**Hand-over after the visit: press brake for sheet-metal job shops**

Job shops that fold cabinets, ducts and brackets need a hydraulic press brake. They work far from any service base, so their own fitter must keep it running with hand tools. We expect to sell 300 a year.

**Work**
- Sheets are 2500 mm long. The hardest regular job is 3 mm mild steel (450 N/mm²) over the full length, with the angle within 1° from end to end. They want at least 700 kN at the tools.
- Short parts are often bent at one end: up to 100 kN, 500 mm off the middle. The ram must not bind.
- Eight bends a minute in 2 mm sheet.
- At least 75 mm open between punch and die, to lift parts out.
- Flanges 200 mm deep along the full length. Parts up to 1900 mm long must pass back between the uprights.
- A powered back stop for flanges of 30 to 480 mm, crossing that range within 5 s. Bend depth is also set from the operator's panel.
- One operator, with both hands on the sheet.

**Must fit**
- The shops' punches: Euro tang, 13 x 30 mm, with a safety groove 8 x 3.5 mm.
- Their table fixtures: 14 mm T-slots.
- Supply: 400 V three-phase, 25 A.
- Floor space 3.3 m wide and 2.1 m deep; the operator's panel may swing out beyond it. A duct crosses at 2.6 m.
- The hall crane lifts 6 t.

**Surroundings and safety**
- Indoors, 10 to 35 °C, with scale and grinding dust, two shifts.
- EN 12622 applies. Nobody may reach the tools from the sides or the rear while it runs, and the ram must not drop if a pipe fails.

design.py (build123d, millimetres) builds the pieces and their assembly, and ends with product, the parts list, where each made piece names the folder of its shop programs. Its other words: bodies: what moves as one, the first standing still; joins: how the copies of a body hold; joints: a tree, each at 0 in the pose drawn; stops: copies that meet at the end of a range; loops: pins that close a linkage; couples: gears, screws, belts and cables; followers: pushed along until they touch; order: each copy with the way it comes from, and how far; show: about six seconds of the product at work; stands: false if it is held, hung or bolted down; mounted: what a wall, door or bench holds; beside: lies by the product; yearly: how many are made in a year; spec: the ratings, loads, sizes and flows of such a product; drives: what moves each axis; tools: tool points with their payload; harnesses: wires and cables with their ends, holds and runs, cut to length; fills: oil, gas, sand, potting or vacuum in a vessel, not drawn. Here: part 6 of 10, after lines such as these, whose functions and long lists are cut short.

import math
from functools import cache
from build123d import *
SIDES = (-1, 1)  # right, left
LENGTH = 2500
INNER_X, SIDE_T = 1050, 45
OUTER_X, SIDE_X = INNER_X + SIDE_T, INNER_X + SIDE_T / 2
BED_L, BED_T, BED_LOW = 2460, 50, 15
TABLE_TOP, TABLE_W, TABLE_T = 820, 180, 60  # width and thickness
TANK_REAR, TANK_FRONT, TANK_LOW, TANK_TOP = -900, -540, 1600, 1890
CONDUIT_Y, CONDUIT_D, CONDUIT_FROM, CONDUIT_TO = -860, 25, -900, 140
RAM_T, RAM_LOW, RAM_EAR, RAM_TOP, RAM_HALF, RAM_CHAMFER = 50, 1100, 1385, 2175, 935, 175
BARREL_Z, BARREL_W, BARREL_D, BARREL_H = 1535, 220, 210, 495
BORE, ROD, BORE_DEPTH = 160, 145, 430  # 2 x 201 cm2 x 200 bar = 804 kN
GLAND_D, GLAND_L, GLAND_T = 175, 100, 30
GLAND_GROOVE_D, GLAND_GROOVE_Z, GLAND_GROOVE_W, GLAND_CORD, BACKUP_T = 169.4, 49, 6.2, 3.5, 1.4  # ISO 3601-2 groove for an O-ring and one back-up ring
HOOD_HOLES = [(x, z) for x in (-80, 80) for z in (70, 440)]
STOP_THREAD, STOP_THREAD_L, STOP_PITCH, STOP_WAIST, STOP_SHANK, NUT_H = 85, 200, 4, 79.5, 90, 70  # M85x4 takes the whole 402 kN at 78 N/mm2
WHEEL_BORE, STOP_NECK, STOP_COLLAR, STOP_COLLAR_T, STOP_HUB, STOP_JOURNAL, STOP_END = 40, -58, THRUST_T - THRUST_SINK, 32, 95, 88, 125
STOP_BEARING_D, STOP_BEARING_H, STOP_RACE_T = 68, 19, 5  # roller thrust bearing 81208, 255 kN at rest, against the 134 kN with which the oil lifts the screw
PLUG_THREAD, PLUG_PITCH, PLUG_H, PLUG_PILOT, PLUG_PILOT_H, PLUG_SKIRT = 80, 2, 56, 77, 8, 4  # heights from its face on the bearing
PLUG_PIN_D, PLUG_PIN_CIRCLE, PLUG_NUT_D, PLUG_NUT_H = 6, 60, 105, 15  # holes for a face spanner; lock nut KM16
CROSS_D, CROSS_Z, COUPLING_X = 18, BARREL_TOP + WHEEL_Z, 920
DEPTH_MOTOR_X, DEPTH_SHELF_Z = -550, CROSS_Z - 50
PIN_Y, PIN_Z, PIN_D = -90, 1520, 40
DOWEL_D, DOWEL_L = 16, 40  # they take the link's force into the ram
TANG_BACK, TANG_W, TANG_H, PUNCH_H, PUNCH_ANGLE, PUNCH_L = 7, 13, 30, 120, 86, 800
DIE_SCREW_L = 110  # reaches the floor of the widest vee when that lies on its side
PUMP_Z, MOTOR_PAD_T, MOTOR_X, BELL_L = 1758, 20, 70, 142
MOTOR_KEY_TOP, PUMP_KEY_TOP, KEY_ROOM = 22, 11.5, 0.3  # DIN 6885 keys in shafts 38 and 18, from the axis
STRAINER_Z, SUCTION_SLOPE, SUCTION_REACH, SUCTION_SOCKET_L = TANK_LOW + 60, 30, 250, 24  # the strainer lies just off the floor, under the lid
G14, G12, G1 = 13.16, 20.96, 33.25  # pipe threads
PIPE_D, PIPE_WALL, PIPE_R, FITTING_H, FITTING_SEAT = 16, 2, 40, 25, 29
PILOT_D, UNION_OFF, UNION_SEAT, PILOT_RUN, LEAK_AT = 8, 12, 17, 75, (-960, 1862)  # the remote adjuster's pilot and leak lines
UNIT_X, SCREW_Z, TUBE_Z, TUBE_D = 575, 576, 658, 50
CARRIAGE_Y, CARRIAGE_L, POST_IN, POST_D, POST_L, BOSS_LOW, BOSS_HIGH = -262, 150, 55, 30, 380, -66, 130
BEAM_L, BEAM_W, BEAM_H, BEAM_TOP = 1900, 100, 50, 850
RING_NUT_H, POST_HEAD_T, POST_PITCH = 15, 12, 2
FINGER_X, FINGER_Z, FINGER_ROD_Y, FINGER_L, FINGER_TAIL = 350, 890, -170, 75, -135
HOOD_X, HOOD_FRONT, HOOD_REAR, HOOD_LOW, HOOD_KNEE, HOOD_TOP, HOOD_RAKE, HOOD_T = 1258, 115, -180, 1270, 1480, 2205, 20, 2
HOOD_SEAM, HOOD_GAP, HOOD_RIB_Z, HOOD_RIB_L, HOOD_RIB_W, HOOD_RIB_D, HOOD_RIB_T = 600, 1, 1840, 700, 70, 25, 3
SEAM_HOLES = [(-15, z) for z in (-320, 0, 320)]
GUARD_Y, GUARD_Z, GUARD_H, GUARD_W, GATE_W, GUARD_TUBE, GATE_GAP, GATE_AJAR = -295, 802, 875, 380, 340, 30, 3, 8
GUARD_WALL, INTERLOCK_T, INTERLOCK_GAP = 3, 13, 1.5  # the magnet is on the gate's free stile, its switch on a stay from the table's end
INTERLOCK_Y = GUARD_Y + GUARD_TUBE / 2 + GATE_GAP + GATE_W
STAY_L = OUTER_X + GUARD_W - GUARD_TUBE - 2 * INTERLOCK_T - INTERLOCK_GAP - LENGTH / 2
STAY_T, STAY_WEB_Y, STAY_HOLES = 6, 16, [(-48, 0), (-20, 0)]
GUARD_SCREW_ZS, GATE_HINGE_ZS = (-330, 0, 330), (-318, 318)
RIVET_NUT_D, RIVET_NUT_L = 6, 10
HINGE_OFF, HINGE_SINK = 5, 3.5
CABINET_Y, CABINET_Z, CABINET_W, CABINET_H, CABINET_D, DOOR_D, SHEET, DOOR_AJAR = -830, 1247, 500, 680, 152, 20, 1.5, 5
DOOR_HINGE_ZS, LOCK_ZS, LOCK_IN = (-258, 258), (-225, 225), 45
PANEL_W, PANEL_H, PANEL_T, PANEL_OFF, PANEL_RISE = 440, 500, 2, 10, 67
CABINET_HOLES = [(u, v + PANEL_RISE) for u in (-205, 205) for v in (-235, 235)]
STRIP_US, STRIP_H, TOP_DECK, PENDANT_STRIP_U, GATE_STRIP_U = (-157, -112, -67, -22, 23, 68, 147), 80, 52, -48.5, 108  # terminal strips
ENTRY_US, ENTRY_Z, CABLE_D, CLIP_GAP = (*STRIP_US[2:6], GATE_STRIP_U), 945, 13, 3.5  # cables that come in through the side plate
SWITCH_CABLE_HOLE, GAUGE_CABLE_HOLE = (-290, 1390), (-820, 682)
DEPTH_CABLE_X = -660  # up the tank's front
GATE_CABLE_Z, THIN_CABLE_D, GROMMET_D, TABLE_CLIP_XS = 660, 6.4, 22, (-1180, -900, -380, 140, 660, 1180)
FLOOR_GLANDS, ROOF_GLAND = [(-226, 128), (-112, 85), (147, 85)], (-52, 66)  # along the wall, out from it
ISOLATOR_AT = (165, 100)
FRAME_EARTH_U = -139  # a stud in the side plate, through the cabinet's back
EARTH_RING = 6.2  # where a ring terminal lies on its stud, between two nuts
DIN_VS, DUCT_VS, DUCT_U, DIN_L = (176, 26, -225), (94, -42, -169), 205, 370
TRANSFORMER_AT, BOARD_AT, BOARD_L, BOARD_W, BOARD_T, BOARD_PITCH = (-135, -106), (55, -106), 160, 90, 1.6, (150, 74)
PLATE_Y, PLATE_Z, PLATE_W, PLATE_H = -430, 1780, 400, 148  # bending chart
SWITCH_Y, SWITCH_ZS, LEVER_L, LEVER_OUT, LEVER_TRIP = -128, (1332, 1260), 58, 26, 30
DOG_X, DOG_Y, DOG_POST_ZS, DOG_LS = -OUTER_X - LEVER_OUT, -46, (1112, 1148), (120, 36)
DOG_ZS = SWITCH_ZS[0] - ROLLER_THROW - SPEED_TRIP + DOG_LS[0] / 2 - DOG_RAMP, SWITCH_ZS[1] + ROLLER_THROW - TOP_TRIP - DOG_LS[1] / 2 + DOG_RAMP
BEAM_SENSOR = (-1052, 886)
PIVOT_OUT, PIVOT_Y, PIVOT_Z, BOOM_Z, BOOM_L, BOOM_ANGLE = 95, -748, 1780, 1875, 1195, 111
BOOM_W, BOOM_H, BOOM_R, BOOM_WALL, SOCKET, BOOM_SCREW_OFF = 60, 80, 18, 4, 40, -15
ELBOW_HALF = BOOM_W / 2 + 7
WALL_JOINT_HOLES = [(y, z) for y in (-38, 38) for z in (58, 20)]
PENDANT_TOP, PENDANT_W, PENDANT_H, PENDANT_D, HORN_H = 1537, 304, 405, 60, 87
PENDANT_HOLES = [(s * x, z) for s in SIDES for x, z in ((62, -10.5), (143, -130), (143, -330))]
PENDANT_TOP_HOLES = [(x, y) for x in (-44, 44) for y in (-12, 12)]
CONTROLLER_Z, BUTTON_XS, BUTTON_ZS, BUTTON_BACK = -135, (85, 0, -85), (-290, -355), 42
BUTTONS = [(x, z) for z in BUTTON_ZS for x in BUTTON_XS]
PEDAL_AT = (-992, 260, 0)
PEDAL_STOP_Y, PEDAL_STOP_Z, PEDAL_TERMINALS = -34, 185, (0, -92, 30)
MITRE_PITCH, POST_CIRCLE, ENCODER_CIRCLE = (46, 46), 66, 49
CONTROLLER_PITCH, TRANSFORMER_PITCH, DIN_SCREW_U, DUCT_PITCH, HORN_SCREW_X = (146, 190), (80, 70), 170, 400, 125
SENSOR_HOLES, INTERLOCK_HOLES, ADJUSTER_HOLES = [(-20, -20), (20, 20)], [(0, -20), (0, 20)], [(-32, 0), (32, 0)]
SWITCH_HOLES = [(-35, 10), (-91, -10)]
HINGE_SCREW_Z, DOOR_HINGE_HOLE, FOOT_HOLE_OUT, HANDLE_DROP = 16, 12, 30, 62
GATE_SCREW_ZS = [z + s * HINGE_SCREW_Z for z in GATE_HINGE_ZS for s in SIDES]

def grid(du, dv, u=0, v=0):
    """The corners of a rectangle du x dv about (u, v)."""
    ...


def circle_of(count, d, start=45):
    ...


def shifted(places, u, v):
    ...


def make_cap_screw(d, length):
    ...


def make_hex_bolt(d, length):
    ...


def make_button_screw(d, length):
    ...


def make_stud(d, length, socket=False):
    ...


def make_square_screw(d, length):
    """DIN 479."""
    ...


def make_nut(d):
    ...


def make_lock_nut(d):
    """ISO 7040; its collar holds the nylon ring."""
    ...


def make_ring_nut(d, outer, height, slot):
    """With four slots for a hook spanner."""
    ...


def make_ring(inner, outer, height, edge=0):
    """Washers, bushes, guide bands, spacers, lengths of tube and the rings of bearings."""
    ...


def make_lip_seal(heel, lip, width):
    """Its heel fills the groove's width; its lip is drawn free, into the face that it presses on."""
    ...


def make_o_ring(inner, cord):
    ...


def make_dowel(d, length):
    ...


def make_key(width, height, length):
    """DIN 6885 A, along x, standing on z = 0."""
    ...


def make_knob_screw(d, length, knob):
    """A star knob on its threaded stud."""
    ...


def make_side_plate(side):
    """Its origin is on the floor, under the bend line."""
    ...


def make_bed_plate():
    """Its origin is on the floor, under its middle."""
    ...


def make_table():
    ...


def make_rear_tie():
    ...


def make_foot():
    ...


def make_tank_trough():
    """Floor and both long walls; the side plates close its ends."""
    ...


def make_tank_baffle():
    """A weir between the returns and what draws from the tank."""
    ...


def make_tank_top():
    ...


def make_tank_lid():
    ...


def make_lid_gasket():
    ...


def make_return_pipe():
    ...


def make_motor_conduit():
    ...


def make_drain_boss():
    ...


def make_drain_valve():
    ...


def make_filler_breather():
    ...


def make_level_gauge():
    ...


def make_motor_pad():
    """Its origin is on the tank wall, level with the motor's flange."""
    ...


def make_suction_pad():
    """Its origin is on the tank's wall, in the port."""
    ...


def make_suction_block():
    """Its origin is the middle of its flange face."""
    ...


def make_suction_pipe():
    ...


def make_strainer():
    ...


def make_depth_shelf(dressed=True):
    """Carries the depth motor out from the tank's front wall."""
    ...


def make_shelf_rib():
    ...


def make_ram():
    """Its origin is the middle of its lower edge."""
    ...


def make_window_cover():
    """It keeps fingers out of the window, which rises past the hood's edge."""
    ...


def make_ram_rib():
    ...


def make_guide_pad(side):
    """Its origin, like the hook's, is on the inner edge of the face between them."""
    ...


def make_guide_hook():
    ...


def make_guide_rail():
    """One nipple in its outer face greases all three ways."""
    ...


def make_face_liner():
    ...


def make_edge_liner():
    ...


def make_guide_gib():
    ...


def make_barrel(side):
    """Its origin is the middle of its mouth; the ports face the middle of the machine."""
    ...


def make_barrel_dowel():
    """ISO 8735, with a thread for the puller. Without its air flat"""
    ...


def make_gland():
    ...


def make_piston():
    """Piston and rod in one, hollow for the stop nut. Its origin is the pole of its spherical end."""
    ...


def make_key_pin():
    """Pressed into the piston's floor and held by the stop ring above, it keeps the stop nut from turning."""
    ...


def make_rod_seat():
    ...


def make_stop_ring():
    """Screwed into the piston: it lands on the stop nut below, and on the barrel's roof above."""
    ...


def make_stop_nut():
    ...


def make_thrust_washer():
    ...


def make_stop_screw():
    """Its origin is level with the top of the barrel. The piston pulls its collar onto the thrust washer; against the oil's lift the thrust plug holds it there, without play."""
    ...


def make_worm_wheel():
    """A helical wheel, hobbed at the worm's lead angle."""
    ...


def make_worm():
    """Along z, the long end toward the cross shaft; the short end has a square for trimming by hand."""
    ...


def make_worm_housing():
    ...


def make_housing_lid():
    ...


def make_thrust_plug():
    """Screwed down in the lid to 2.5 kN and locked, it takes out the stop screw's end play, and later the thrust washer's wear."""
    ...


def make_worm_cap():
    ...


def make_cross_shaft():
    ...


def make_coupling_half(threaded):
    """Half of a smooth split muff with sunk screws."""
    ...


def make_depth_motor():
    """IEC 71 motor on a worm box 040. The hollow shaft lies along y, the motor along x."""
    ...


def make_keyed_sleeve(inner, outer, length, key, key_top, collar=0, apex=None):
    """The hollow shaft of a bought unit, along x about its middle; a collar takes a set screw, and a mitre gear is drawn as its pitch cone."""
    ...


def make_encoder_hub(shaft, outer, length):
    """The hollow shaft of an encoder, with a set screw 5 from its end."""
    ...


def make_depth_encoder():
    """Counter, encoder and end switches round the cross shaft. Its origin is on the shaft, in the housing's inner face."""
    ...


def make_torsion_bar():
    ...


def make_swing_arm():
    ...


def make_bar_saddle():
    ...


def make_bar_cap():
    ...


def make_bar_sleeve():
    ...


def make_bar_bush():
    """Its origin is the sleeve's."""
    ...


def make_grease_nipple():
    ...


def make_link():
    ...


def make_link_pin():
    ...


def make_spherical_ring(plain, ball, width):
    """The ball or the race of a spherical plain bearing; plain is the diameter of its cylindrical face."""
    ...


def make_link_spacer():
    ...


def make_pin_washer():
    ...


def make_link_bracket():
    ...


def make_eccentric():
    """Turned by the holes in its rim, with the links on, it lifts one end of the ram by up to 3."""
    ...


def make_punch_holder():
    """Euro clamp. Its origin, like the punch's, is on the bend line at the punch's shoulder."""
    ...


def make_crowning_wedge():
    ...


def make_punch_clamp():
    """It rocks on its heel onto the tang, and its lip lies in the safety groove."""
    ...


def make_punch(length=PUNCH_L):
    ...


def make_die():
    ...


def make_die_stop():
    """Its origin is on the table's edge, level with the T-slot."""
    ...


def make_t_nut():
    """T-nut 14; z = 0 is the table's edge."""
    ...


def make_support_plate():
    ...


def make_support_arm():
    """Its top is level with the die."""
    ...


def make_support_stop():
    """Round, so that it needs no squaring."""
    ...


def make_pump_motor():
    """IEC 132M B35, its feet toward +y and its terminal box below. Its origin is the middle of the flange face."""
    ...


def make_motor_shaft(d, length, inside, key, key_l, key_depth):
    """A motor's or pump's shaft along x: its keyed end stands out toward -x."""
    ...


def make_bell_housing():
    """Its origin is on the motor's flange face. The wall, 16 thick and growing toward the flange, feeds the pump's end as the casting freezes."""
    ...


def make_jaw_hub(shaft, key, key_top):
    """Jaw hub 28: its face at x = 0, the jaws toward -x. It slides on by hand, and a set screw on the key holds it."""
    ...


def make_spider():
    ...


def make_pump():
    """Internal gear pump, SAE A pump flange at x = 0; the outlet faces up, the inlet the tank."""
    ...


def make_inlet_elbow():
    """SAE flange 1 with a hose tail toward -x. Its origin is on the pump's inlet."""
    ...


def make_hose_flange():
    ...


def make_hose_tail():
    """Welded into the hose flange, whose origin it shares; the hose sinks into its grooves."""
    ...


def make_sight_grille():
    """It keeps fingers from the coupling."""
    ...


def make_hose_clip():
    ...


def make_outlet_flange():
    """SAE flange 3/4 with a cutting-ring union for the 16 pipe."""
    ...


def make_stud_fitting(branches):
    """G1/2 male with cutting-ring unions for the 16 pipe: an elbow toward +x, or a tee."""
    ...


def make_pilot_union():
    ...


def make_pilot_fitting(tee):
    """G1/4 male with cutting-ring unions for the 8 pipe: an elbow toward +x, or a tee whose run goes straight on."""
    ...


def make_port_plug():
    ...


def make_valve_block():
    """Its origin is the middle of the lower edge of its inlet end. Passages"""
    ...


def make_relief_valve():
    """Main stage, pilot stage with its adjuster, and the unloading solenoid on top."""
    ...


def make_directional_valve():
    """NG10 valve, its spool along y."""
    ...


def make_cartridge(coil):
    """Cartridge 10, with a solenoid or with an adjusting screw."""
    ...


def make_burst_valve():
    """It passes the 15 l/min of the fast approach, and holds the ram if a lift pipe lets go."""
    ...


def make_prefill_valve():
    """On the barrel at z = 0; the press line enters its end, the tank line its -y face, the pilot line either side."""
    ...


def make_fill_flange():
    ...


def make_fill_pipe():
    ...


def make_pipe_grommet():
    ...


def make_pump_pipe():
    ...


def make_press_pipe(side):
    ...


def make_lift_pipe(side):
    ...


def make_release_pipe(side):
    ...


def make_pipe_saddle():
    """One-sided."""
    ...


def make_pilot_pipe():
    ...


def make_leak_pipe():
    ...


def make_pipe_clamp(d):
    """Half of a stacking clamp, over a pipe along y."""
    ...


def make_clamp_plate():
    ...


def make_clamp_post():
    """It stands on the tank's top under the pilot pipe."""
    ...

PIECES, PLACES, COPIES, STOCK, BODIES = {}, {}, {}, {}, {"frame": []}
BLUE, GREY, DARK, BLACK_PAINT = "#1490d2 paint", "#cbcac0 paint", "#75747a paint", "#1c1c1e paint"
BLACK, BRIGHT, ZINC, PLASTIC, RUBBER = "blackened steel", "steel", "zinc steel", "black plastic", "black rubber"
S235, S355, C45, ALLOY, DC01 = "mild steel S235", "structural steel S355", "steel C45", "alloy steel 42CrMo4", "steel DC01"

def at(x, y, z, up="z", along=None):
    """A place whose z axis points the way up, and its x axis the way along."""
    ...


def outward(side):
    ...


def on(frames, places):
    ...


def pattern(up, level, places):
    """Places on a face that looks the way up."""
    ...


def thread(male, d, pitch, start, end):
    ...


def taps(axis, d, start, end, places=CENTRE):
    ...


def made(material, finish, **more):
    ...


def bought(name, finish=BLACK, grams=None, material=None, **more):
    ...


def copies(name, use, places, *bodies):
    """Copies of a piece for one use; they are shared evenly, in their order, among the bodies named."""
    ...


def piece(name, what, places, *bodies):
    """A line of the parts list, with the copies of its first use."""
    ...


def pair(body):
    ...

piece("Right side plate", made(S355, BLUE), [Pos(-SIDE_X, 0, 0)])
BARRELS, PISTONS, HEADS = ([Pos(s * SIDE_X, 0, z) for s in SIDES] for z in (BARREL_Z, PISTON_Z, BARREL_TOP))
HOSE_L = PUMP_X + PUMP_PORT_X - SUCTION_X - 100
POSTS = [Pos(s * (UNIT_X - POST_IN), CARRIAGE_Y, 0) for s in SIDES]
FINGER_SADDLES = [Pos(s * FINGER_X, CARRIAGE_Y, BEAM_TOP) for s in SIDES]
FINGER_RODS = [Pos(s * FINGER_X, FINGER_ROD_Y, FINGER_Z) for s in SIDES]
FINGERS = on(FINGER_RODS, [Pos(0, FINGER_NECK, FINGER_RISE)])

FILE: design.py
piece("Post head", made(S235, BRIGHT), PLACES["Gauge post"], "gauge beam")
piece("Post screw", bought("ISO4762 M8x30"), on(PLACES["Gauge post"], pattern("-z", -POST_HEAD_T, circle_of(2, POST_CIRCLE, 0))), "gauge beam")
piece("Ring nut", bought("slotted round nut DIN 1804 M30x2", material="steel", threads=[thread(False, POST_D, POST_PITCH, 0, RING_NUT_H)]),
      on(POSTS, [Pos(0, 0, SCREW_Z + BOSS_HIGH)]) + on(POSTS, [Pos(0, 0, SCREW_Z + BOSS_LOW - RING_NUT_H)]), *pair("height nut"), *pair("lock nut"))
piece("Finger saddle", made("aluminium 6061-T6", "#8d8d90 paint"), FINGER_SADDLES, *pair("saddle"))
piece("Slot nut", bought("T-nut DIN 508 10 M8", material="steel", threads=taps("z", 8, 7, -6)), on(FINGER_SADDLES, [at(0, 4.5 - BEAM_W / 2, -BEAM_H / 2, "-y")]), *pair("saddle"))
piece("Saddle knob", bought("star knob screw M8x25", PLASTIC, 25, threads=[thread(True, 8, 1.25, 0, -25)]),
      on(FINGER_SADDLES, [at(0, -BEAM_W / 2 - 15, -BEAM_H / 2, "-y")]), *pair("saddle"))
piece("Fine knob", bought("star knob screw M10x35", PLASTIC, 45, threads=[thread(True, 10, 1.5, 0, -35)]), on(FINGER_RODS, [at(0, FINGER_TAIL - 35, 0, "-y")]), *pair("saddle"))
piece("Fine nut", bought("ISO4035 M10", ZINC), on(FINGER_SADDLES, [at(0, -BEAM_W / 2 - 15, FINGER_Z - BEAM_TOP, "-y")]), *pair("saddle"))
piece("Rod knob", bought("star knob screw M6x16", PLASTIC, 12, threads=[thread(True, 6, 1, 0, -16)]), on(FINGER_SADDLES, [Pos(0, 25, FINGER_Z - BEAM_TOP + 24)]), *pair("saddle"))
piece("Finger rod", made(S355, BRIGHT), FINGER_RODS, *pair("saddle"))
piece("Finger arm", made(S355, BRIGHT), FINGERS, *pair("saddle"))
piece("Gauge finger", made(C45, BRIGHT), FINGERS, *pair("finger"))
piece("Finger pin", bought("ISO2338 6x30", BRIGHT), on(FINGERS, [at(-15, 0, 0, "x")]), *pair("finger"))

GUARDS = [Pos(s * OUTER_X, GUARD_Y + GUARD_TUBE / 2, GUARD_Z) * Rot(0, 90 + 90 * s, 0) for s in SIDES]
HINGE_HOLE = (GUARD_TUBE + GATE_GAP) / 2
GATE_AXES = on(GUARDS, [Pos(-GUARD_W - HINGE_OFF, HINGE_HOLE, 0) * Rot(0, 0, -90)])
GATE_TURNS = [axis * Rot(0, 0, ajar) for axis, ajar in zip(GATE_AXES, (GATE_AJAR, 0))]
GATES = on(GATE_TURNS, [Pos(-GATE_GAP / 2, HINGE_OFF + GUARD_TUBE / 2, 0) * Rot(0, 0, 180)])
SWITCHES = [Pos(-OUTER_X, SWITCH_Y, z) for z in SWITCH_ZS]
BEAM_ENDS = [at(-INNER_X, *BEAM_SENSOR, "x", "y"), at(INNER_X, *BEAM_SENSOR, "-x", "z")]
INTERLOCK, LIMIT = "coded magnetic safety switch 24 V with holding magnet", "limit switch with roller lever, 1 NO 1 NC"
piece("Hood", made(DC01, GREY), [Pos(0, 0, HOOD_LOW)])
piece("Right cylinder cover", made(DC01, GREY), [Pos(-SIDE_X, 0, HOOD_LOW)])
piece("Left cylinder cover", made(DC01, GREY), [Pos(SIDE_X, 0, HOOD_LOW)])
piece("Right hood cheek", made(DC01, GREY), [Pos(-HOOD_X, 0, HOOD_LOW)])
piece("Left hood cheek", made(DC01, GREY), [Pos(HOOD_X, 0, HOOD_LOW)])
piece("Hood rib", made(DC01, GREY), [Pos(s * HOOD_SEAM, HOOD_FRONT - HOOD_T, HOOD_RIB_Z) * Rot(0, 90 - 90 * s, 0) for s in SIDES])
piece("Seam nut", bought("ISO4032 M5", GREY), on(PLACES["Hood rib"], pattern("-y", -HOOD_RIB_T, SEAM_HOLES)))
piece("Seam screw", bought("ISO7380 M5x12"), on(PLACES["Hood rib"], pattern("y", HOOD_T, SEAM_HOLES)))
piece("Hood spacer", bought("spacer sleeve 9 x 20 x 8", ZINC, material="steel"), on(BARRELS, pattern("y", BARREL_D / 2, HOOD_HOLES)))
piece("Hood screw", bought("ISO7380 M8x20"), on(BARRELS, pattern("y", HOOD_FRONT, HOOD_HOLES)))
piece("Wall stile", made(S235, GREY), on(GUARDS, [Rot(0, 0, 180)]))
piece("Guard post", made(S235, GREY), on(GUARDS, [Pos(-GUARD_W, 0, 0)]))
piece("Gate pad", made(S235, GREY), on(PLACES["Guard post"], [Pos(GUARD_TUBE / 2, GUARD_TUBE / 2, z) for z in GATE_HINGE_ZS]))
piece("Guard rail", made(S235, GREY), on(GUARDS, [at(-GUARD_W / 2, 0, -GUARD_H / 2, "x", "z"), at(-GUARD_W / 2, 0, GUARD_H / 2, "x", "-z")]))
piece("Guard sheet", made(DC01, GREY), on(GUARDS, [Pos(-GUARD_W / 2, -8, 0)]))
piece("Guard screw", bought("ISO4762 M8x16", ZINC), on(GUARDS, pattern("-x", -GUARD_WALL, [(0, z) for z in GUARD_SCREW_ZS])))
piece("Hinge stile", made(S235, GREY), GATES, *pair("gate"))
piece("Gate stile", made(S235, GREY), on(GATES, [Pos(GATE_W, 0, 0) * Rot(0, 0, 180)]), *pair("gate"))
piece("Gate rail", made(S235, GREY), on(GATES, [at(GATE_W / 2, 0, -GUARD_H / 2, "x", "z"), at(GATE_W / 2, 0, GUARD_H / 2, "x", "-z")]), *pair("gate"))
piece("Gate sheet", made(DC01, GREY), on(GATES, [Pos(GATE_W / 2, 8 + SHEET, 0)]), *pair("gate"))
piece("Gate hinge", bought("butt hinge 50 x 52, die-cast", BLACK_PAINT, 45), on(GATE_AXES, [Pos(0, 0, z) for z in GATE_HINGE_ZS]))
piece("Gate hinge leaf", bought("butt hinge 50 x 52, die-cast", BLACK_PAINT, 40), on(GATE_TURNS, [Pos(0, 0, z) for z in GATE_HINGE_ZS]), *pair("gate"))
piece("Post rivet nut", bought("blind rivet nut M4, flush", ZINC, material="steel", threads=taps("z", 4, 0, RIVET_NUT_L)),
      on(PLACES["Guard post"], pattern("-x", RIVET_NUT_L, [(0, z) for z in GATE_SCREW_ZS])))
piece("Gate rivet nut", PIECES["Post rivet nut"], on(GATES, pattern("y", GUARD_TUBE / 2 - RIVET_NUT_L, [(GUARD_TUBE / 2, z) for z in GATE_SCREW_ZS])
                                                     + pattern("-y", RIVET_NUT_L - GUARD_TUBE / 2, shifted(INTERLOCK_HOLES, GATE_W - GUARD_TUBE / 2, 0))), *pair("gate"))
piece("Post hinge screw", bought("ISO7380 M4x12", ZINC), on(PLACES["Gate hinge"], pattern("-y", HINGE_SINK, [(HINGE_HOLE, s * HINGE_SCREW_Z) for s in SIDES])))
copies("Post hinge screw", "Gate hinge screw", on(PLACES["Gate hinge leaf"], pattern("-y", HINGE_SINK, [(-HINGE_HOLE, s * HINGE_SCREW_Z) for s in SIDES])), *pair("gate"))
piece("Interlock stay", made(S235, GREY), [Pos(s * LENGTH / 2, 0, GUARD_Z) * Rot(0, 90 - 90 * s, 0) for s in SIDES])
piece("Stay screw", bought("ISO4762 M8x20", ZINC), on(PLACES["Interlock stay"], pattern("x", STAY_T, STAY_HOLES)))
piece("Gate interlock", bought(INTERLOCK, "#d8b520 plastic", 40), on(PLACES["Interlock stay"], [at(STAY_L, INTERLOCK_Y, 0, "x")]))
piece("Interlock magnet", bought("coded magnet for a safety switch", "#d8b520 plastic", 40), on(GATES, [at(GATE_W - GUARD_TUBE / 2, -GUARD_TUBE / 2, 0, "-y")]), *pair("gate"))
piece("Interlock screw", bought("ISO7380 M4x16", ZINC), on(PLACES["Gate interlock"] + PLACES["Interlock magnet"], pattern("z", 5, INTERLOCK_HOLES)), "frame", "frame", *pair("gate"))
piece("Limit switch", bought(LIMIT, "#c9c6bd paint", 120), SWITCHES)
piece("Switch lever", bought(LIMIT, BLACK, 25), [SWITCHES[0] * Rot(-LEVER_TRIP, 0, 0)], "speed lever")
piece("Top switch lever", PIECES["Switch lever"], SWITCHES[1:], "top lever")
piece("Switch screw", bought("ISO4762 M4x30"), on(SWITCHES, pattern("-x", -25, SWITCH_HOLES)))
piece("Dog rod", made(C45, "chrome"), [Pos(DOG_X, DOG_Y, DOG_POST_ZS[0] - 10)], "ram")
piece("Dog post", made(S235, BLACK), [Pos(DOG_X, -RAM_T / 2, z) for z in DOG_POST_ZS], "ram")
piece("Dog post screw", bought("ISO4762 M8x40"), [at(DOG_X - 20, DOG_Y - 6, z, "-y") for z in DOG_POST_ZS], "ram")
piece("Speed dog", made(C45, BLACK), [Pos(DOG_X, DOG_Y, DOG_ZS[0])], "ram")
piece("Top dog", made(C45, BLACK), [Pos(DOG_X, DOG_Y, DOG_ZS[1])], "ram")
piece("Dog screw", bought("ISO4026 M6x8"), on(PLACES["Speed dog"] + PLACES["Top dog"], [at(-15, 0, 0, "-x")]) + [at(DOG_X, DOG_Y - 15, z, "-y") for z in DOG_POST_ZS], "ram")
piece("Rear beam sensor", bought("retro-reflective light beam sensor 24 V", "#e6e0d0 plastic", 90), BEAM_ENDS[:1])
piece("Beam reflector", bought("prism reflector 52 x 52", "white plastic", 20), BEAM_ENDS[1:])
piece("Sensor screw", bought("ISO4762 M4x12", ZINC), on(BEAM_ENDS, pattern("z", 5, SENSOR_HOLES)))
piece("Chart plate", made("stainless steel 304", "stainless steel"), [Pos(-OUTER_X, PLATE_Y, PLATE_Z)])
piece("Chart screw", bought("ISO7380 M3x6", ZINC), on(PLACES["Chart plate"], pattern("-x", -1, grid(PLATE_W - 14, PLATE_H - 14))))

CABINET = at(-OUTER_X, CABINET_Y, CABINET_Z, "-x", "-y")
DOOR_AXIS = Pos(-OUTER_X - CABINET_D, CABINET_Y - CABINET_W / 2 - HINGE_OFF, CABINET_Z)
DOOR_TURN = DOOR_AXIS * Rot(0, 0, DOOR_AJAR)
DOOR = DOOR_TURN * at(-DOOR_D, HINGE_OFF + CABINET_W / 2, 0, "x")
LOCKS = [DOOR * at(CABINET_W / 2 - LOCK_IN, z, 0, "-z", "-y") for z in LOCK_ZS]
PANEL = CABINET * Pos(0, PANEL_RISE, SHEET + PANEL_OFF + PANEL_T)
PIVOT = Pos(-OUTER_X - PIVOT_OUT, PIVOT_Y, PIVOT_Z)
BOOM = PIVOT * Rot(0, 0, BOOM_ANGLE) * Pos(0, 0, BOOM_Z - PIVOT_Z)
SWIVEL = BOOM * Pos(BOOM_L, 0, PENDANT_TOP - BOOM_Z)
PENDANT, PEDAL = Pos(SWIVEL.position), Pos(*PEDAL_AT)
GLANDS = on([CABINET], pattern("-y", -CABINET_H / 2, FLOOR_GLANDS) + pattern("y", CABINET_H / 2, [ROOF_GLAND]))
ENTRY_YS = [CABINET_Y - u for u in ENTRY_US]
CLIPS = [*[("Right side plate", at(-INNER_X, y, z, "x", "z")) for y, z in zip(ENTRY_YS, (1220, 1300, 1300, 1300))],
         ("Right side plate", at(-INNER_X, -560, 1370, "x", "y")), ("Tank trough", at(DEPTH_CABLE_X, TANK_FRONT, 1720, "y", "z")), ("Depth shelf", at(DEPTH_MOTOR_X - 33, -450, DEPTH_SHELF_Z, "z", "y")),
         *[("Tank trough", at(x, -825, TANK_LOW, "-z")) for x in (-800, -10)], ("Tank trough", at(104, TANK_REAR, 1655, "-y", "z")),
         ("Right side plate", at(-INNER_X, -440, 560, "x", "y")), ("Bed plate", at(-880, -BED_T / 2, 470, "-y")), ("Tank trough", at(CONDUIT_FROM - 40, CONDUIT_Y, TANK_LOW, "-z")),
         ("Tank trough", at(-400, -825, TANK_LOW, "-z")), *[("Right side plate", at(-INNER_X, y, z, "x", "y")) for y, z in ((-700, 830), (-300, GATE_CABLE_Z))],
         ("Tank trough", at(DEPTH_CABLE_X, TANK_FRONT, TANK_TOP - 30, "y", "z"))]  # the last holds the depth drive's cables off the tank's edge
BOARD_HOLES, GEAR = grid(*BOARD_PITCH, *BOARD_AT), "#d9d9d4 plastic"


def on_rail(row, *us):
    return [PANEL * Pos(u, DIN_VS[row], 0) for u in us]


piece("Cabinet", made(DC01, BLUE), [CABINET])
piece("Cabinet floor", made(DC01, BLUE), [CABINET * Pos(0, -CABINET_H / 2, 0)])
piece("Cabinet roof", made(DC01, BLUE), [CABINET * Pos(0, CABINET_H / 2, 0)])
piece("Cabinet door", made(DC01, BLUE), [DOOR], "door")
piece("Door seal", bought("self-adhesive EPDM sponge strip 10 x 25, joined to a ring", RUBBER, material="foam"), [DOOR], "door")
piece("Warning plate", bought("self-adhesive aluminium sign 170 x 115", "#c9c2b8 paint", 26), [DOOR * at(15, 41, 0, "-z")], "door")
piece("Door hinge", bought("butt hinge 54 x 40, die-cast", BLACK_PAINT, 35), [DOOR_AXIS * Pos(0, 0, z) for z in DOOR_HINGE_ZS])
piece("Door hinge leaf", bought("butt hinge 54 x 40, die-cast", BLACK_PAINT, 30), [DOOR_TURN * Pos(0, 0, z) for z in DOOR_HINGE_ZS], "door")
piece("Cabinet hinge screw", bought("TAPPING 4.2x9.5", ZINC), on(PLACES["Door hinge"], pattern("-y", HINGE_SINK, [(DOOR_HINGE_HOLE, s * HINGE_SCREW_Z) for s in SIDES])))
copies("Cabinet hinge screw", "Door hinge screw", on(PLACES["Door hinge leaf"], pattern("-y", HINGE_SINK, [(-DOOR_HINGE_HOLE, s * HINGE_SCREW_Z) for s in SIDES])), "door")
piece("Door lock", bought("quarter-turn lock, triangular key", "chrome", 50, threads=[thread(True, 22, 1.5, 0, -18)]), LOCKS, "door")
piece("Lock cam", bought("quarter-turn lock, triangular key", "chrome", 35), LOCKS, "lower lock", "upper lock")
piece("Lock nut", bought("lock nut M22x1.5", ZINC, material="steel", threads=[thread(False, 22, 1.5, 0, 5)]), on(LOCKS, [at(0, 0, -SHEET, "-z")]), "door")
piece("Grommet", bought("push-in cable grommet 18 x 22", RUBBER, material="rubber NBR"), pattern("-x", -OUTER_X, [SWITCH_CABLE_HOLE]))
piece("Cable gland", bought("cable gland M25x1.5", PLASTIC, 25, threads=[thread(True, 25, 1.5, 0, -9)]),
      GLANDS[::2] + pattern("x", -INNER_X, [(y, ENTRY_Z) for y in ENTRY_YS[:4]] + [GAUGE_CABLE_HOLE, (ENTRY_YS[4], ENTRY_Z)]) + [PENDANT], *["frame"] * 8, "pendant")
piece("Conduit fitting", bought("conduit fitting M25x1.5 for 19 conduit", PLASTIC, 20, threads=[thread(True, 25, 1.5, 0, -9)]), GLANDS[1::2])
piece("Cable clip", bought("weld-on cable strap 12 wide", BLUE, material="steel"), [place for host, place in CLIPS])
piece("Small cable clip", bought("weld-on cable strap 12 wide, short", BLUE, material="steel"),
      [at(x, -70, TABLE_TOP - TABLE_T, "-z") for x in TABLE_CLIP_XS] + [PENDANT * at(2 - PENDANT_W / 2, 0, -PENDANT_H / 2, "x", "z")], *["frame"] * len(TABLE_CLIP_XS), "pendant")
piece("Gland nut", bought("lock nut M25x1.5", PLASTIC, 4, threads=[thread(False, 25, 1.5, 0, 5)]), on(GLANDS, [at(0, 0, -SHEET, "-z")]) + [PENDANT * at(0, 0, -2, "-z")], *["frame"] * 4, "pendant")
piece("Mounting panel", made("galvanised steel DX51D", ZINC), [PANEL])
piece("Panel spacer", bought("spacer sleeve 9 x 20 x 10", ZINC, material="steel"), on([CABINET], pattern("z", SHEET, CABINET_HOLES)))
piece("Cabinet screw", bought("ISO4762 M8x30", ZINC), on([CABINET], pattern("z", SHEET + PANEL_OFF + PANEL_T, CABINET_HOLES)))
piece("DIN rail", bought("DIN rail 35 x 7.5, 370 long", ZINC, material="steel"), [PANEL * Pos(0, v, 0) for v in DIN_VS])
piece("Cross duct", bought("slotted wiring duct 25 x 40, 356 long", "grey plastic", material="PVC"), [PANEL * Pos(0, v, 0) for v in DUCT_VS])
piece("Side duct", bought("slotted wiring duct 25 x 40, 440 long", "grey plastic", material="PVC"), [PANEL * at(s * DUCT_U, 0, 0, "z", "y") for s in SIDES])
piece("Panel screw", bought("ISO7380 M4x6", ZINC),
      on([PANEL], pattern("z", 1, [(s * DIN_SCREW_U, v) for v in DIN_VS + DUCT_VS for s in SIDES] + grid(2 * DUCT_U, DUCT_PITCH)) + pattern("z", 2, grid(*TRANSFORMER_PITCH, *TRANSFORMER_AT))))
piece("Motor breaker", bought("motor circuit breaker 400 V, 13 to 18 A", GEAR, 300), on_rail(0, -150))
piece("Drive breaker", bought("circuit breaker 3-pole 400 V C6", GEAR, 330), on_rail(0, -98))
piece("Control breaker", bought("circuit breaker 2-pole 400 V D1", GEAR, 220), on_rail(0, -5, 33))
piece("Power supply", bought("power supply 230 V to 24 V 5 A", "aluminium", 600), on_rail(0, 77))
piece("Gauge inverter", bought("frequency inverter 400 V 0.4 kW", "#3a3d40 plastic", 900), on_rail(0, 142))
piece("Contactor", bought("contactor 3-pole 400 V 18 A, coil 24 V", "#3a4f78 plastic", 370), on_rail(1, -150, -103, -56, -9))
piece("Depth breaker", bought("motor circuit breaker 400 V, 1 to 1.6 A", GEAR, 260), on_rail(1, 45))
piece("Control fuse", bought("fuse terminal 2-pole 24 V, with fuses 5 x 20 T2A", "grey plastic", 40), on_rail(1, 85))
piece("Safety relay", bought("safety relay 24 V, two channels", "#e2bd1c plastic", 280), on_rail(1, 125))
piece("Terminal strip", bought("four-deck terminal strip, 32 poles 4 mm2, with bridges and earth foot", "grey plastic", 190), on_rail(2, *STRIP_US) + on_rail(0, PENDANT_STRIP_U))
piece("Gate terminal strip", bought("two-deck terminal strip, 8 poles 4 mm2, with bridges", "grey plastic", 60), on_rail(2, GATE_STRIP_U))
piece("Transformer", bought("control transformer 400 V to 230 V, 160 VA", BLACK, 2800), [PANEL * Pos(*TRANSFORMER_AT)])
piece("Relay board", made("FR4", "green plastic"), [PANEL * Pos(*BOARD_AT, 10)])
piece("Board pillar", bought("hexagon spacer M3x10 male-female", "brass", material="brass", threads=[thread(True, 3, 0.5, 0, -6), thread(False, 3, 0.5, 10, 3)]), on([PANEL], pattern("z", 0, BOARD_HOLES)))
piece("Board screw", bought("ISO7380 M3x6", ZINC), on([PANEL], pattern("z", 10 + BOARD_T, BOARD_HOLES)))
piece("Isolator", bought("main switch 3-pole 400 V 32 A, centre fixing", PLASTIC, 200, threads=[thread(True, 22, 1.5, 0, 12)]), [CABINET * at(SHEET - CABINET_W / 2, *ISOLATOR_AT, "-x")])
piece("Isolator handle", bought("lockable main switch handle", "#e2bd1c plastic", 45, threads=[thread(False, 22, 1.5, 0, 12)]), [CABINET * at(-CABINET_W / 2, *ISOLATOR_AT, "-x")])
piece("Isolator knob", bought("lockable main switch handle", "#c0281e plastic", 15), PLACES["Isolator handle"], "isolator")

# Pendant and pedal
BOOM_TUBE_L, DROP_TUBE_L = BOOM_L - 90, BOOM_Z - PENDANT_TOP - 76
HORN = PENDANT * Pos(0, 20 - PENDANT_D / 2, -PENDANT_H)
BUTTON_PLACES = on([PENDANT], pattern("y", PENDANT_D / 2, BUTTONS))
WALL_JOINT, COUPLER, FOOT_SWITCH = "support arm wall joint 60 x 80 with friction swivel", "support arm panel coupling 60 x 80 with friction swivel", "shrouded safety foot switch 24 V"
NECK = [thread(True, 22, 1.5, 0, -14)]
piece("Wall joint", bought(WALL_JOINT, DARK, 1900), [PIVOT])
piece("Swivel elbow", bought(WALL_JOINT, DARK, 1100), [PIVOT * Rot(0, 0, BOOM_ANGLE)], "boom")
piece("Wall joint screw", bought("ISO4762 M8x20"), on([PIVOT], pattern("-x", PIVOT_OUT - 12, WALL_JOINT_HOLES)))
piece("Boom tube", made("aluminium 6063-T6", "#dcdcd8 paint"), [BOOM * Pos(88 - SOCKET, 0, 0)], "boom")
piece("Boom elbow", bought("support arm elbow 60 x 80", DARK, 900), [BOOM * Pos(BOOM_L, 0, 0)], "boom")
piece("Drop tube", made("aluminium 6063-T6", "#dcdcd8 paint"), [BOOM * at(BOOM_L, 0, SOCKET - 82, "x", "-z")], "boom")
piece("Boom screw", bought("ISO7380 M6x16", ZINC),
      [PLACES[tube][0] * at(x, s * ELBOW_HALF, BOOM_SCREW_OFF, "y" if s > 0 else "-y") for tube, length in (("Boom tube", BOOM_TUBE_L), ("Drop tube", DROP_TUBE_L)) for x in (SOCKET / 2, length - SOCKET / 2) for s in SIDES], "boom")
piece("Swivel head", bought(COUPLER, DARK, 600), [SWIVEL], "boom")
piece("Swivel foot", bought(COUPLER, DARK, 350, threads=taps("z", 5, 0, 12, PENDANT_TOP_HOLES)), [PENDANT], "pendant")
piece("Pendant case", made(DC01, DARK), [PENDANT * at(0, -PENDANT_D / 2, -PENDANT_H / 2, "y")], "pendant")
piece("Case screw", bought("ISO4762 M5x12"), on([PENDANT], pattern("-z", -2, PENDANT_TOP_HOLES)) + [HORN * Pos(s * HORN_SCREW_X, 0, 2) for s in SIDES], "pendant")
piece("Pendant back", made("ABS", "#38373d plastic"), [PENDANT * Pos(0, -PENDANT_D / 2, 0)], "pendant")
piece("Pendant panel", made("aluminium 5052-H32", "aluminium"), [PENDANT * Pos(0, PENDANT_D / 2, 0)], "pendant")
piece("Pendant pillar", bought("hexagon spacer M4x55", "brass", material="brass", threads=taps("z", 4, 0, PENDANT_D - 5)), on([PENDANT], pattern("y", 2 - PENDANT_D / 2, PENDANT_HOLES)), "pendant")
piece("Pendant screw", bought("ISO7380 M4x12", ZINC),
      on([PENDANT], pattern("-y", -2 - PENDANT_D / 2, PENDANT_HOLES) + pattern("y", PENDANT_D / 2, PENDANT_HOLES) + pattern("y", PENDANT_D / 2 + 5, grid(*CONTROLLER_PITCH, 0, CONTROLLER_Z))), "pendant")
piece("Pendant horn", made("aluminium 6061-T6", DARK), [HORN], "pendant")
piece("Pendant handle", made("stainless steel 304", "chrome"), [HORN * Pos(0, 0, -HANDLE_DROP)], "pendant")
piece("Handle screw", bought("ISO4762 M6x55"), [HORN * at(s * (PENDANT_W / 2 - 7), 0, -HANDLE_DROP, outward(s)) for s in SIDES], "pendant")
piece("Controller", bought("two-axis press brake controller 24 V 15 W", "#30343a plastic", 900), [PENDANT * Pos(0, PENDANT_D / 2, CONTROLLER_Z)], "pendant")
piece("Push button", bought("push button 22, 1 NO", "#2f9e4a plastic", 40, threads=NECK), BUTTON_PLACES[:5:2], "pendant")
piece("Stop button", bought("push button 22, 1 NC", "#c0281e plastic", 40, threads=NECK), [BUTTON_PLACES[1]], "pendant")
piece("Mode button", bought("latching push button 22, 1 NO", PLASTIC, 40, threads=NECK), [BUTTON_PLACES[3]], "pendant")
piece("Emergency stop", bought("emergency stop button 22, 2 NC", "#c0281e plastic", 60, threads=NECK), [BUTTON_PLACES[5], PEDAL * Pos(0, PEDAL_STOP_Y, PEDAL_STOP_Z)], "pendant", "frame")
piece("Button nut", bought("lock nut M22x1.5", PLASTIC, 3, threads=[thread(False, 22, 1.5, 0, 5)]), on(BUTTON_PLACES, [at(0, 0, -3, "-z")]), "pendant")
piece("Pedal shroud", bought(FOOT_SWITCH, "#ecb616 paint", 2200, threads=[{"male": False, "d": 22, "pitch": 1.5, "from": [0, PEDAL_STOP_Y, PEDAL_STOP_Z], "to": [0, PEDAL_STOP_Y, PEDAL_STOP_Z - 16]}]), [PEDAL])
piece("Pedal treadle", bought(FOOT_SWITCH, PLASTIC, 150), [PEDAL * Pos(0, -55, 24) * Rot(3.5, 0, 0)], "treadle")

# Earth studs: on the cabinet's rear side, on its door, in the pendant and on the frame
EARTHS = [CABINET * at(CABINET_W / 2 - SHEET, -300, 100, "-x"), DOOR * Pos(-205, -130, SHEET), PENDANT * Pos(0, 0, 2 - PENDANT_H), CABINET * Pos(FRAME_EARTH_U, ENTRY_Z - CABINET_Z, -1)]
piece("Earth stud", bought("earth weld stud M6x16, flange 13", "copper", material="steel", threads=[thread(True, 6, 1, 1, 16)]), EARTHS[:3], "frame", "door", "pendant")
piece("Frame earth stud", bought("ROD M6x25", ZINC), [EARTHS[3] * Pos(0, 0, 16)])
piece("Earth nut", bought("ISO4032 M6", ZINC), on(EARTHS, [Pos(0, 0, 1), Pos(0, 0, EARTH_RING + 1)]), "frame", "door", "pendant", "frame")


def placed(name, shape):
    return [place * shape for place in STOCK[name]]


if __name__ == "__main__":
    assembly = Compound(children=[
        *placed("Right side plate", make_side_plate(-1)),  # Right side plate
        *placed("Left side plate", make_side_plate(1)),  # Left side plate
        *placed("Bed plate", make_bed_plate()),  # Bed plate
        *placed("Table", make_table()),  # Table
        *placed("Rear tie", make_rear_tie()),  # Rear tie
        *placed("Foot", make_foot()),  # Foot
        *placed("Anchor stud", make_stud(16, 80)),  # Anchor stud
        *placed("Anchor washer", make_ring(17, 44, 3)),  # Anchor washer
        *placed("Anchor nut", make_nut(16)),  # Anchor nut
        *placed("Levelling screw", make_square_screw(16, 70)),  # Levelling screw
        *placed("Levelling nut", make_nut(16)),  # Levelling nut
        *placed("Tank trough", make_tank_trough()),  # Tank trough
        *placed("Tank baffle", make_tank_baffle()),  # Tank baffle
        *placed("Tank top", make_tank_top()),  # Tank top
        *placed("Return pipe", make_return_pipe()),  # Return pipe
        *placed("Lid gasket", make_lid_gasket()),  # Lid gasket
        *placed("Tank lid", make_tank_lid()),  # Tank lid
        *placed("Lid bolt", make_hex_bolt(8, 16)),  # Lid bolt
        *placed("Filler breather", make_filler_breather()),  # Filler breather
        *placed("Level gauge", make_level_gauge()),  # Level gauge
        *placed("Level gauge bolt", make_hex_bolt(10, 25)),  # Level gauge bolt
        *placed("Drain boss", make_drain_boss()),  # Drain boss
        *placed("Drain valve", make_drain_valve()),  # Drain valve
        *placed("Motor pad", make_motor_pad()),  # Motor pad
        *placed("Suction pad", make_suction_pad()),  # Suction pad
        *placed("Suction block", make_suction_block()),  # Suction block
        *placed("Suction pipe", make_suction_pipe()),  # Suction pipe
        *placed("Suction socket", make_ring(G1, 42, SUCTION_SOCKET_L)),  # Suction socket
        *placed("Suction strainer", make_strainer()),  # Suction strainer
        *placed("Motor conduit", make_motor_conduit()),  # Motor conduit
        *placed("Depth shelf", make_depth_shelf()),  # Depth shelf
        *placed("Shelf rib", make_shelf_rib()),  # Shelf rib
        *placed("Ram", make_ram()),  # Ram
        *placed("Window cover", make_window_cover()),  # Window cover
        *placed("Window screw", make_button_screw(5, 10)),  # Window screw
        *placed("Ram rib", make_ram_rib()),  # Ram rib
        *placed("Right guide pad", make_guide_pad(-1)),  # Right guide pad
        *placed("Left guide pad", make_guide_pad(1)),  # Left guide pad
        *placed("Guide hook", make_guide_hook()),  # Guide hook
        *placed("Hook screw", make_cap_screw(16, 90)),  # Hook screw
        *placed("Face liner", make_face_liner()),  # Face liner

        *placed("Edge liner", make_edge_liner()),  # Edge liner
        *placed("Guide gib", make_guide_gib()),  # Guide gib
        *placed("Gib screw", make_stud(10, 55, socket=True)),  # Gib screw
        *placed("Gib nut", make_nut(10)),  # Gib nut
        *placed("Guide rail", make_guide_rail()),  # Guide rail
        *placed("Rail screw", make_cap_screw(12, 35)),  # Rail screw
        *placed("Right cylinder barrel", make_barrel(-1)),  # Right cylinder barrel
        *placed("Left cylinder barrel", make_barrel(1)),  # Left cylinder barrel
        *placed("Barrel bolt", make_hex_bolt(20, 140)),  # Barrel bolt
        *placed("Barrel washer", make_ring(21, 37, 3)),  # Barrel washer
        *placed("Barrel nut", make_nut(20)),  # Barrel nut
        *placed("Barrel dowel", make_barrel_dowel()),  # Barrel dowel
        *placed("Gland", make_gland()),  # Gland
        *placed("Gland screw", make_cap_screw(16, 40)),  # Gland screw
        *placed("Gland O-ring", make_o_ring(169, GLAND_CORD)),  # Gland O-ring
        *placed("Gland back-up ring", make_ring(GLAND_GROOVE_D, GLAND_D, BACKUP_T)),  # Gland back-up ring
        *placed("Rod wiper", make_lip_seal(ROD + 8, ROD - 1.2, 7)),  # Rod wiper
        *placed("Rod seal", make_lip_seal(ROD + 15, ROD - 2, 12)),  # Rod seal
        *placed("Rod guide band", make_ring(ROD + 0.06, ROD + 5, 25)),  # Rod guide band
        *placed("Shank seal", make_lip_seal(STOP_SHANK + 10, STOP_SHANK - 1.5, 8)),  # Shank seal
        *placed("Piston", make_piston()),  # Piston
        *placed("Piston seal", make_lip_seal(BORE - 15, BORE + 2, 10)),  # Piston seal
        *placed("Piston guide band", make_ring(BORE - 5, BORE - 0.06, 20)),  # Piston guide band
        *placed("Stop ring", make_stop_ring()),  # Stop ring
        *placed("Ring lock screw", make_stud(8, 12, socket=True)),  # Ring lock screw
        *placed("Key pin", make_key_pin()),  # Key pin
        *placed("Rod seat", make_rod_seat()),  # Rod seat
        *placed("Rod stud", make_stud(24, 210)),  # Rod stud
        *placed("Stud washer", make_ring(25, 44, 4)),  # Stud washer
        *placed("Stud nut", make_lock_nut(24)),  # Stud nut
        *placed("Stop nut", make_stop_nut()),  # Stop nut
        *placed("Stop screw", make_stop_screw()),  # Stop screw
        *placed("Thrust washer", make_thrust_washer()),  # Thrust washer
        *placed("Worm wheel", make_worm_wheel()),  # Worm wheel
        *placed("Wheel key", make_key(12, 8, 25)),  # Wheel key
        *placed("Worm housing", make_worm_housing()),  # Worm housing
        *placed("Stop bearing", make_ring(WHEEL_BORE, STOP_BEARING_D, STOP_BEARING_H - STOP_RACE_T, 0.6)),  # Stop bearing
        *placed("Stop bearing race", make_ring(WHEEL_BORE + 2, STOP_BEARING_D, STOP_RACE_T, 0.6)),  # Stop bearing race
        *placed("Housing lid", make_housing_lid()),  # Housing lid
        *placed("Thrust plug", make_thrust_plug()),  # Thrust plug
        *placed("Plug lock nut", make_ring_nut(PLUG_THREAD, PLUG_NUT_D, PLUG_NUT_H, 8)),  # Plug lock nut
        *placed("Lid bush", make_ring(40, 44, 30)),  # Lid bush
        *placed("Housing screw", make_cap_screw(16, 160)),  # Housing screw
        *placed("Worm", make_worm()),  # Worm
        *placed("Worm bearing inner", make_ring(20, 28.6, 14, 0.6)),  # Worm bearing inner
        *placed("Worm bearing outer", make_ring(29, 47, 14)),  # Worm bearing outer
        *placed("Worm cap", make_worm_cap()),  # Worm cap
        *placed("Worm seal", make_lip_seal(30, CROSS_D - 1.4, 7)),  # Worm seal
        *placed("Worm cap screw", make_cap_screw(5, 16)),  # Worm cap screw
        *placed("Cross shaft", make_cross_shaft()),  # Cross shaft
        *placed("Coupling shell", make_coupling_half(True)),  # Coupling shell
        *placed("Coupling cap", make_coupling_half(False)),  # Coupling cap
        *placed("Coupling screw", make_cap_screw(6, 16)),  # Coupling screw
        *placed("Depth motor", make_depth_motor()),  # Depth motor
        *placed("Depth motor output", make_keyed_sleeve(CROSS_D, 30, 78, 6, 11.8, collar=12)),  # Depth motor output
        *placed("Output set screw", make_stud(5, 6, socket=True)),  # Output set screw
        *placed("Cross shaft key", make_key(6, 6, 50)),  # Cross shaft key
        *placed("Depth motor screw", make_cap_screw(6, 20)),  # Depth motor screw
        *placed("Depth encoder", make_depth_encoder()),  # Depth encoder
        *placed("Depth encoder hub", make_encoder_hub(CROSS_D, 28, 54)),  # Depth encoder hub
        *placed("Hub set screw", make_stud(5, 5, socket=True)),  # Hub set screw
        *placed("Torsion bar", make_torsion_bar()),  # Torsion bar
        *placed("Swing arm", make_swing_arm()),  # Swing arm
        *placed("Bar saddle", make_bar_saddle()),  # Bar saddle
        *placed("Bar cap", make_bar_cap()),  # Bar cap
        *placed("Bar sleeve", make_bar_sleeve()),  # Bar sleeve
        *placed("Bar bush", make_bar_bush()),  # Bar bush
        *placed("Sleeve dowel", make_dowel(8, 20)),  # Sleeve dowel
        *placed("Grease nipple", make_grease_nipple()),  # Grease nipple
        *placed("Saddle bolt", make_hex_bolt(16, 220)),  # Saddle bolt
        *placed("Saddle nut", make_nut(16)),  # Saddle nut
        *placed("Link", make_link()),  # Link
        *placed("Link pin", make_link_pin()),  # Link pin
        *placed("Link spacer", make_link_spacer()),  # Link spacer
        *placed("Pin washer", make_pin_washer()),  # Pin washer
        *placed("Pin lock washer", make_ring(13, 19.5, 2.5)),  # Pin lock washer
        *placed("Pin bolt", make_hex_bolt(12, 25)),  # Pin bolt
        *placed("Link bearing ball", make_spherical_ring(PIN_D, 53, 28)),  # Link bearing ball
        *placed("Link bearing race", make_spherical_ring(62, 53.1, 22)),  # Link bearing race
        *placed("Link bracket", make_link_bracket()),  # Link bracket
        *placed("Bracket screw", make_cap_screw(16, 45)),  # Bracket screw
        *placed("Bracket dowel", make_dowel(DOWEL_D, DOWEL_L)),  # Bracket dowel
        *placed("Eccentric", make_eccentric()),  # Eccentric
        *placed("Eccentric screw", make_stud(10, 16, socket=True)),  # Eccentric screw
        *placed("Punch holder", make_punch_holder()),  # Punch holder
        *placed("Crowning wedge", make_crowning_wedge()),  # Crowning wedge
        *placed("Punch clamp", make_punch_clamp()),  # Punch clamp
        *placed("Holder screw", make_cap_screw(10, 30)),  # Holder screw
        *placed("Wedge screw", make_cap_screw(6, 20)),  # Wedge screw
        *placed("Clamp screw", make_cap_screw(10, 35)),  # Clamp screw
        *placed("Punch", make_punch()),  # Punch
        *placed("Short punch", make_punch(LENGTH - 3 * PUNCH_L)),  # Short punch
        *placed("Die", make_die()),  # Die
        *placed("Die stop", make_die_stop()),  # Die stop
        *placed("Die screw", make_knob_screw(12, DIE_SCREW_L, 56)),  # Die screw
        *placed("T nut", make_t_nut()),  # T nut
        *placed("T bolt", make_hex_bolt(12, 35)),  # T bolt
        *placed("Support plate", make_support_plate()),  # Support plate
        *placed("Support arm", make_support_arm()),  # Support arm
        *placed("Support stop", make_support_stop()),  # Support stop
        *placed("Support knob", make_knob_screw(10, 55, 50)),  # Support knob
        *placed("Pump motor", make_pump_motor()),  # Pump motor
        *placed("Pump motor shaft", make_motor_shaft(38, 80, 268, 10, 30, 5)),  # Pump motor shaft
        *placed("Motor bolt", make_hex_bolt(10, 30)),  # Motor bolt
        *placed("Motor washer", make_ring(10.7, 21, 2)),  # Motor washer
        *placed("Motor key", make_key(10, 8, 30)),  # Motor key
        *placed("Motor hub", make_jaw_hub(38, 10, MOTOR_KEY_TOP)),  # Motor hub
        *placed("Coupling spider", make_spider()),  # Coupling spider
        *placed("Pump hub", make_jaw_hub(18, 6, PUMP_KEY_TOP)),  # Pump hub
        *placed("Coupling set screw", make_stud(8, 10, socket=True)),  # Coupling set screw
        *placed("Pump key", make_key(6, 6, 26)),  # Pump key
        *placed("Bell housing", make_bell_housing()),  # Bell housing
        *placed("Sight grille", make_sight_grille()),  # Sight grille
        *placed("Bell bolt", make_hex_bolt(12, 30)),  # Bell bolt
        *placed("Pump", make_pump()),  # Pump
        *placed("Pump shaft", make_motor_shaft(18, BELL_L - 106, 94, 6, 26, 3.5)),  # Pump shaft
        *placed("Pump screw", make_cap_screw(10, 30)),  # Pump screw
        *placed("Inlet elbow", make_inlet_elbow()),  # Inlet elbow
        *placed("Inlet screw", make_cap_screw(10, 80)),  # Inlet screw
        *placed("Suction hose", make_ring(32, 45, HOSE_L)),  # Suction hose
        *placed("Hose clip", make_hose_clip()),  # Hose clip
        *placed("Hose flange", make_hose_flange()),  # Hose flange
        *placed("Hose tail", make_hose_tail()),  # Hose tail
        *placed("Hose flange screw", make_cap_screw(8, 25)),  # Hose flange screw
        *placed("Flange O-ring", make_o_ring(38, 3)),  # Flange O-ring
        *placed("Outlet flange", make_outlet_flange()),  # Outlet flange
        *placed("Outlet screw", make_cap_screw(10, 30)),  # Outlet screw
        *placed("Pump pipe", make_pump_pipe()),  # Pump pipe
        *placed("Valve block", make_valve_block()),  # Valve block
        *placed("Block screw", make_cap_screw(10, 120)),  # Block screw
        *placed("Relief valve", make_relief_valve()),  # Relief valve
        *placed("Relief screw", make_cap_screw(10, 65)),  # Relief screw
        *placed("Directional valve", make_directional_valve()),  # Directional valve
        *placed("Valve screw", make_cap_screw(6, 40)),  # Valve screw
        *placed("Counterbalance valve", make_cartridge(False)),  # Counterbalance valve
        *placed("Approach valve", make_cartridge(True)),  # Approach valve
        *placed("Port plug", make_port_plug()),  # Port plug
        *placed("Burst valve", make_burst_valve()),  # Burst valve
        *placed("Rod relief valve", make_cartridge(False)),  # Rod relief valve
        *placed("Pipe elbow", make_stud_fitting([1])),  # Pipe elbow
        *placed("Pipe tee", make_stud_fitting(SIDES)),  # Pipe tee
        *placed("Right press pipe", make_press_pipe(-1)),  # Right press pipe
        *placed("Left press pipe", make_press_pipe(1)),  # Left press pipe
        *placed("Right lift pipe", make_lift_pipe(-1)),  # Right lift pipe
        *placed("Left lift pipe", make_lift_pipe(1)),  # Left lift pipe
        *placed("Prefill valve", make_prefill_valve()),  # Prefill valve
        *placed("Prefill screw", make_cap_screw(8, 90)),  # Prefill screw
        *placed("Fill flange", make_fill_flange()),  # Fill flange
        *placed("Fill pipe", make_fill_pipe()),  # Fill pipe
        *placed("Fill screw", make_cap_screw(6, 20)),  # Fill screw
        *placed("Pipe grommet", make_pipe_grommet()),  # Pipe grommet
        *placed("Pilot union", make_pilot_union()),  # Pilot union
        *placed("Pilot pipe", make_pilot_pipe()),  # Pilot pipe
        *placed("Leak pipe", make_leak_pipe()),  # Leak pipe
        *placed("Release tee", make_pilot_fitting(True)),  # Release tee
        *placed("Release elbow", make_pilot_fitting(False)),  # Release elbow
        *placed("Right release pipe", make_release_pipe(-1)),  # Right release pipe
        *placed("Left release pipe", make_release_pipe(1)),  # Left release pipe
        *placed("Pipe saddle", make_pipe_saddle()),  # Pipe saddle
        *placed("Pipe saddle screw", make_cap_screw(6, 10)),  # Pipe saddle screw
        *placed("Clamp plate", make_clamp_plate()),  # Clamp plate
        *placed("Pipe clamp", make_pipe_clamp(PIPE_D)),  # Pipe clamp
        *placed("Pipe clamp screw", make_cap_screw(6, 70)),  # Pipe clamp screw
        *placed("Clamp post", make_clamp_post()),  # Clamp post
        *placed("Pilot clamp", make_pipe_clamp(PILOT_D)),  # Pilot clamp
        *placed("Pilot clamp screw", make_cap_screw(6, 40)),  # Pilot clamp screw
        *placed("Port O-ring", make_o_ring(12, 2)),  # Port O-ring
        *placed("Pilot O-ring", make_o_ring(7, 2)),  # Pilot O-ring
        *placed("Outlet O-ring", make_o_ring(25, 3.5)),  # Outlet O-ring
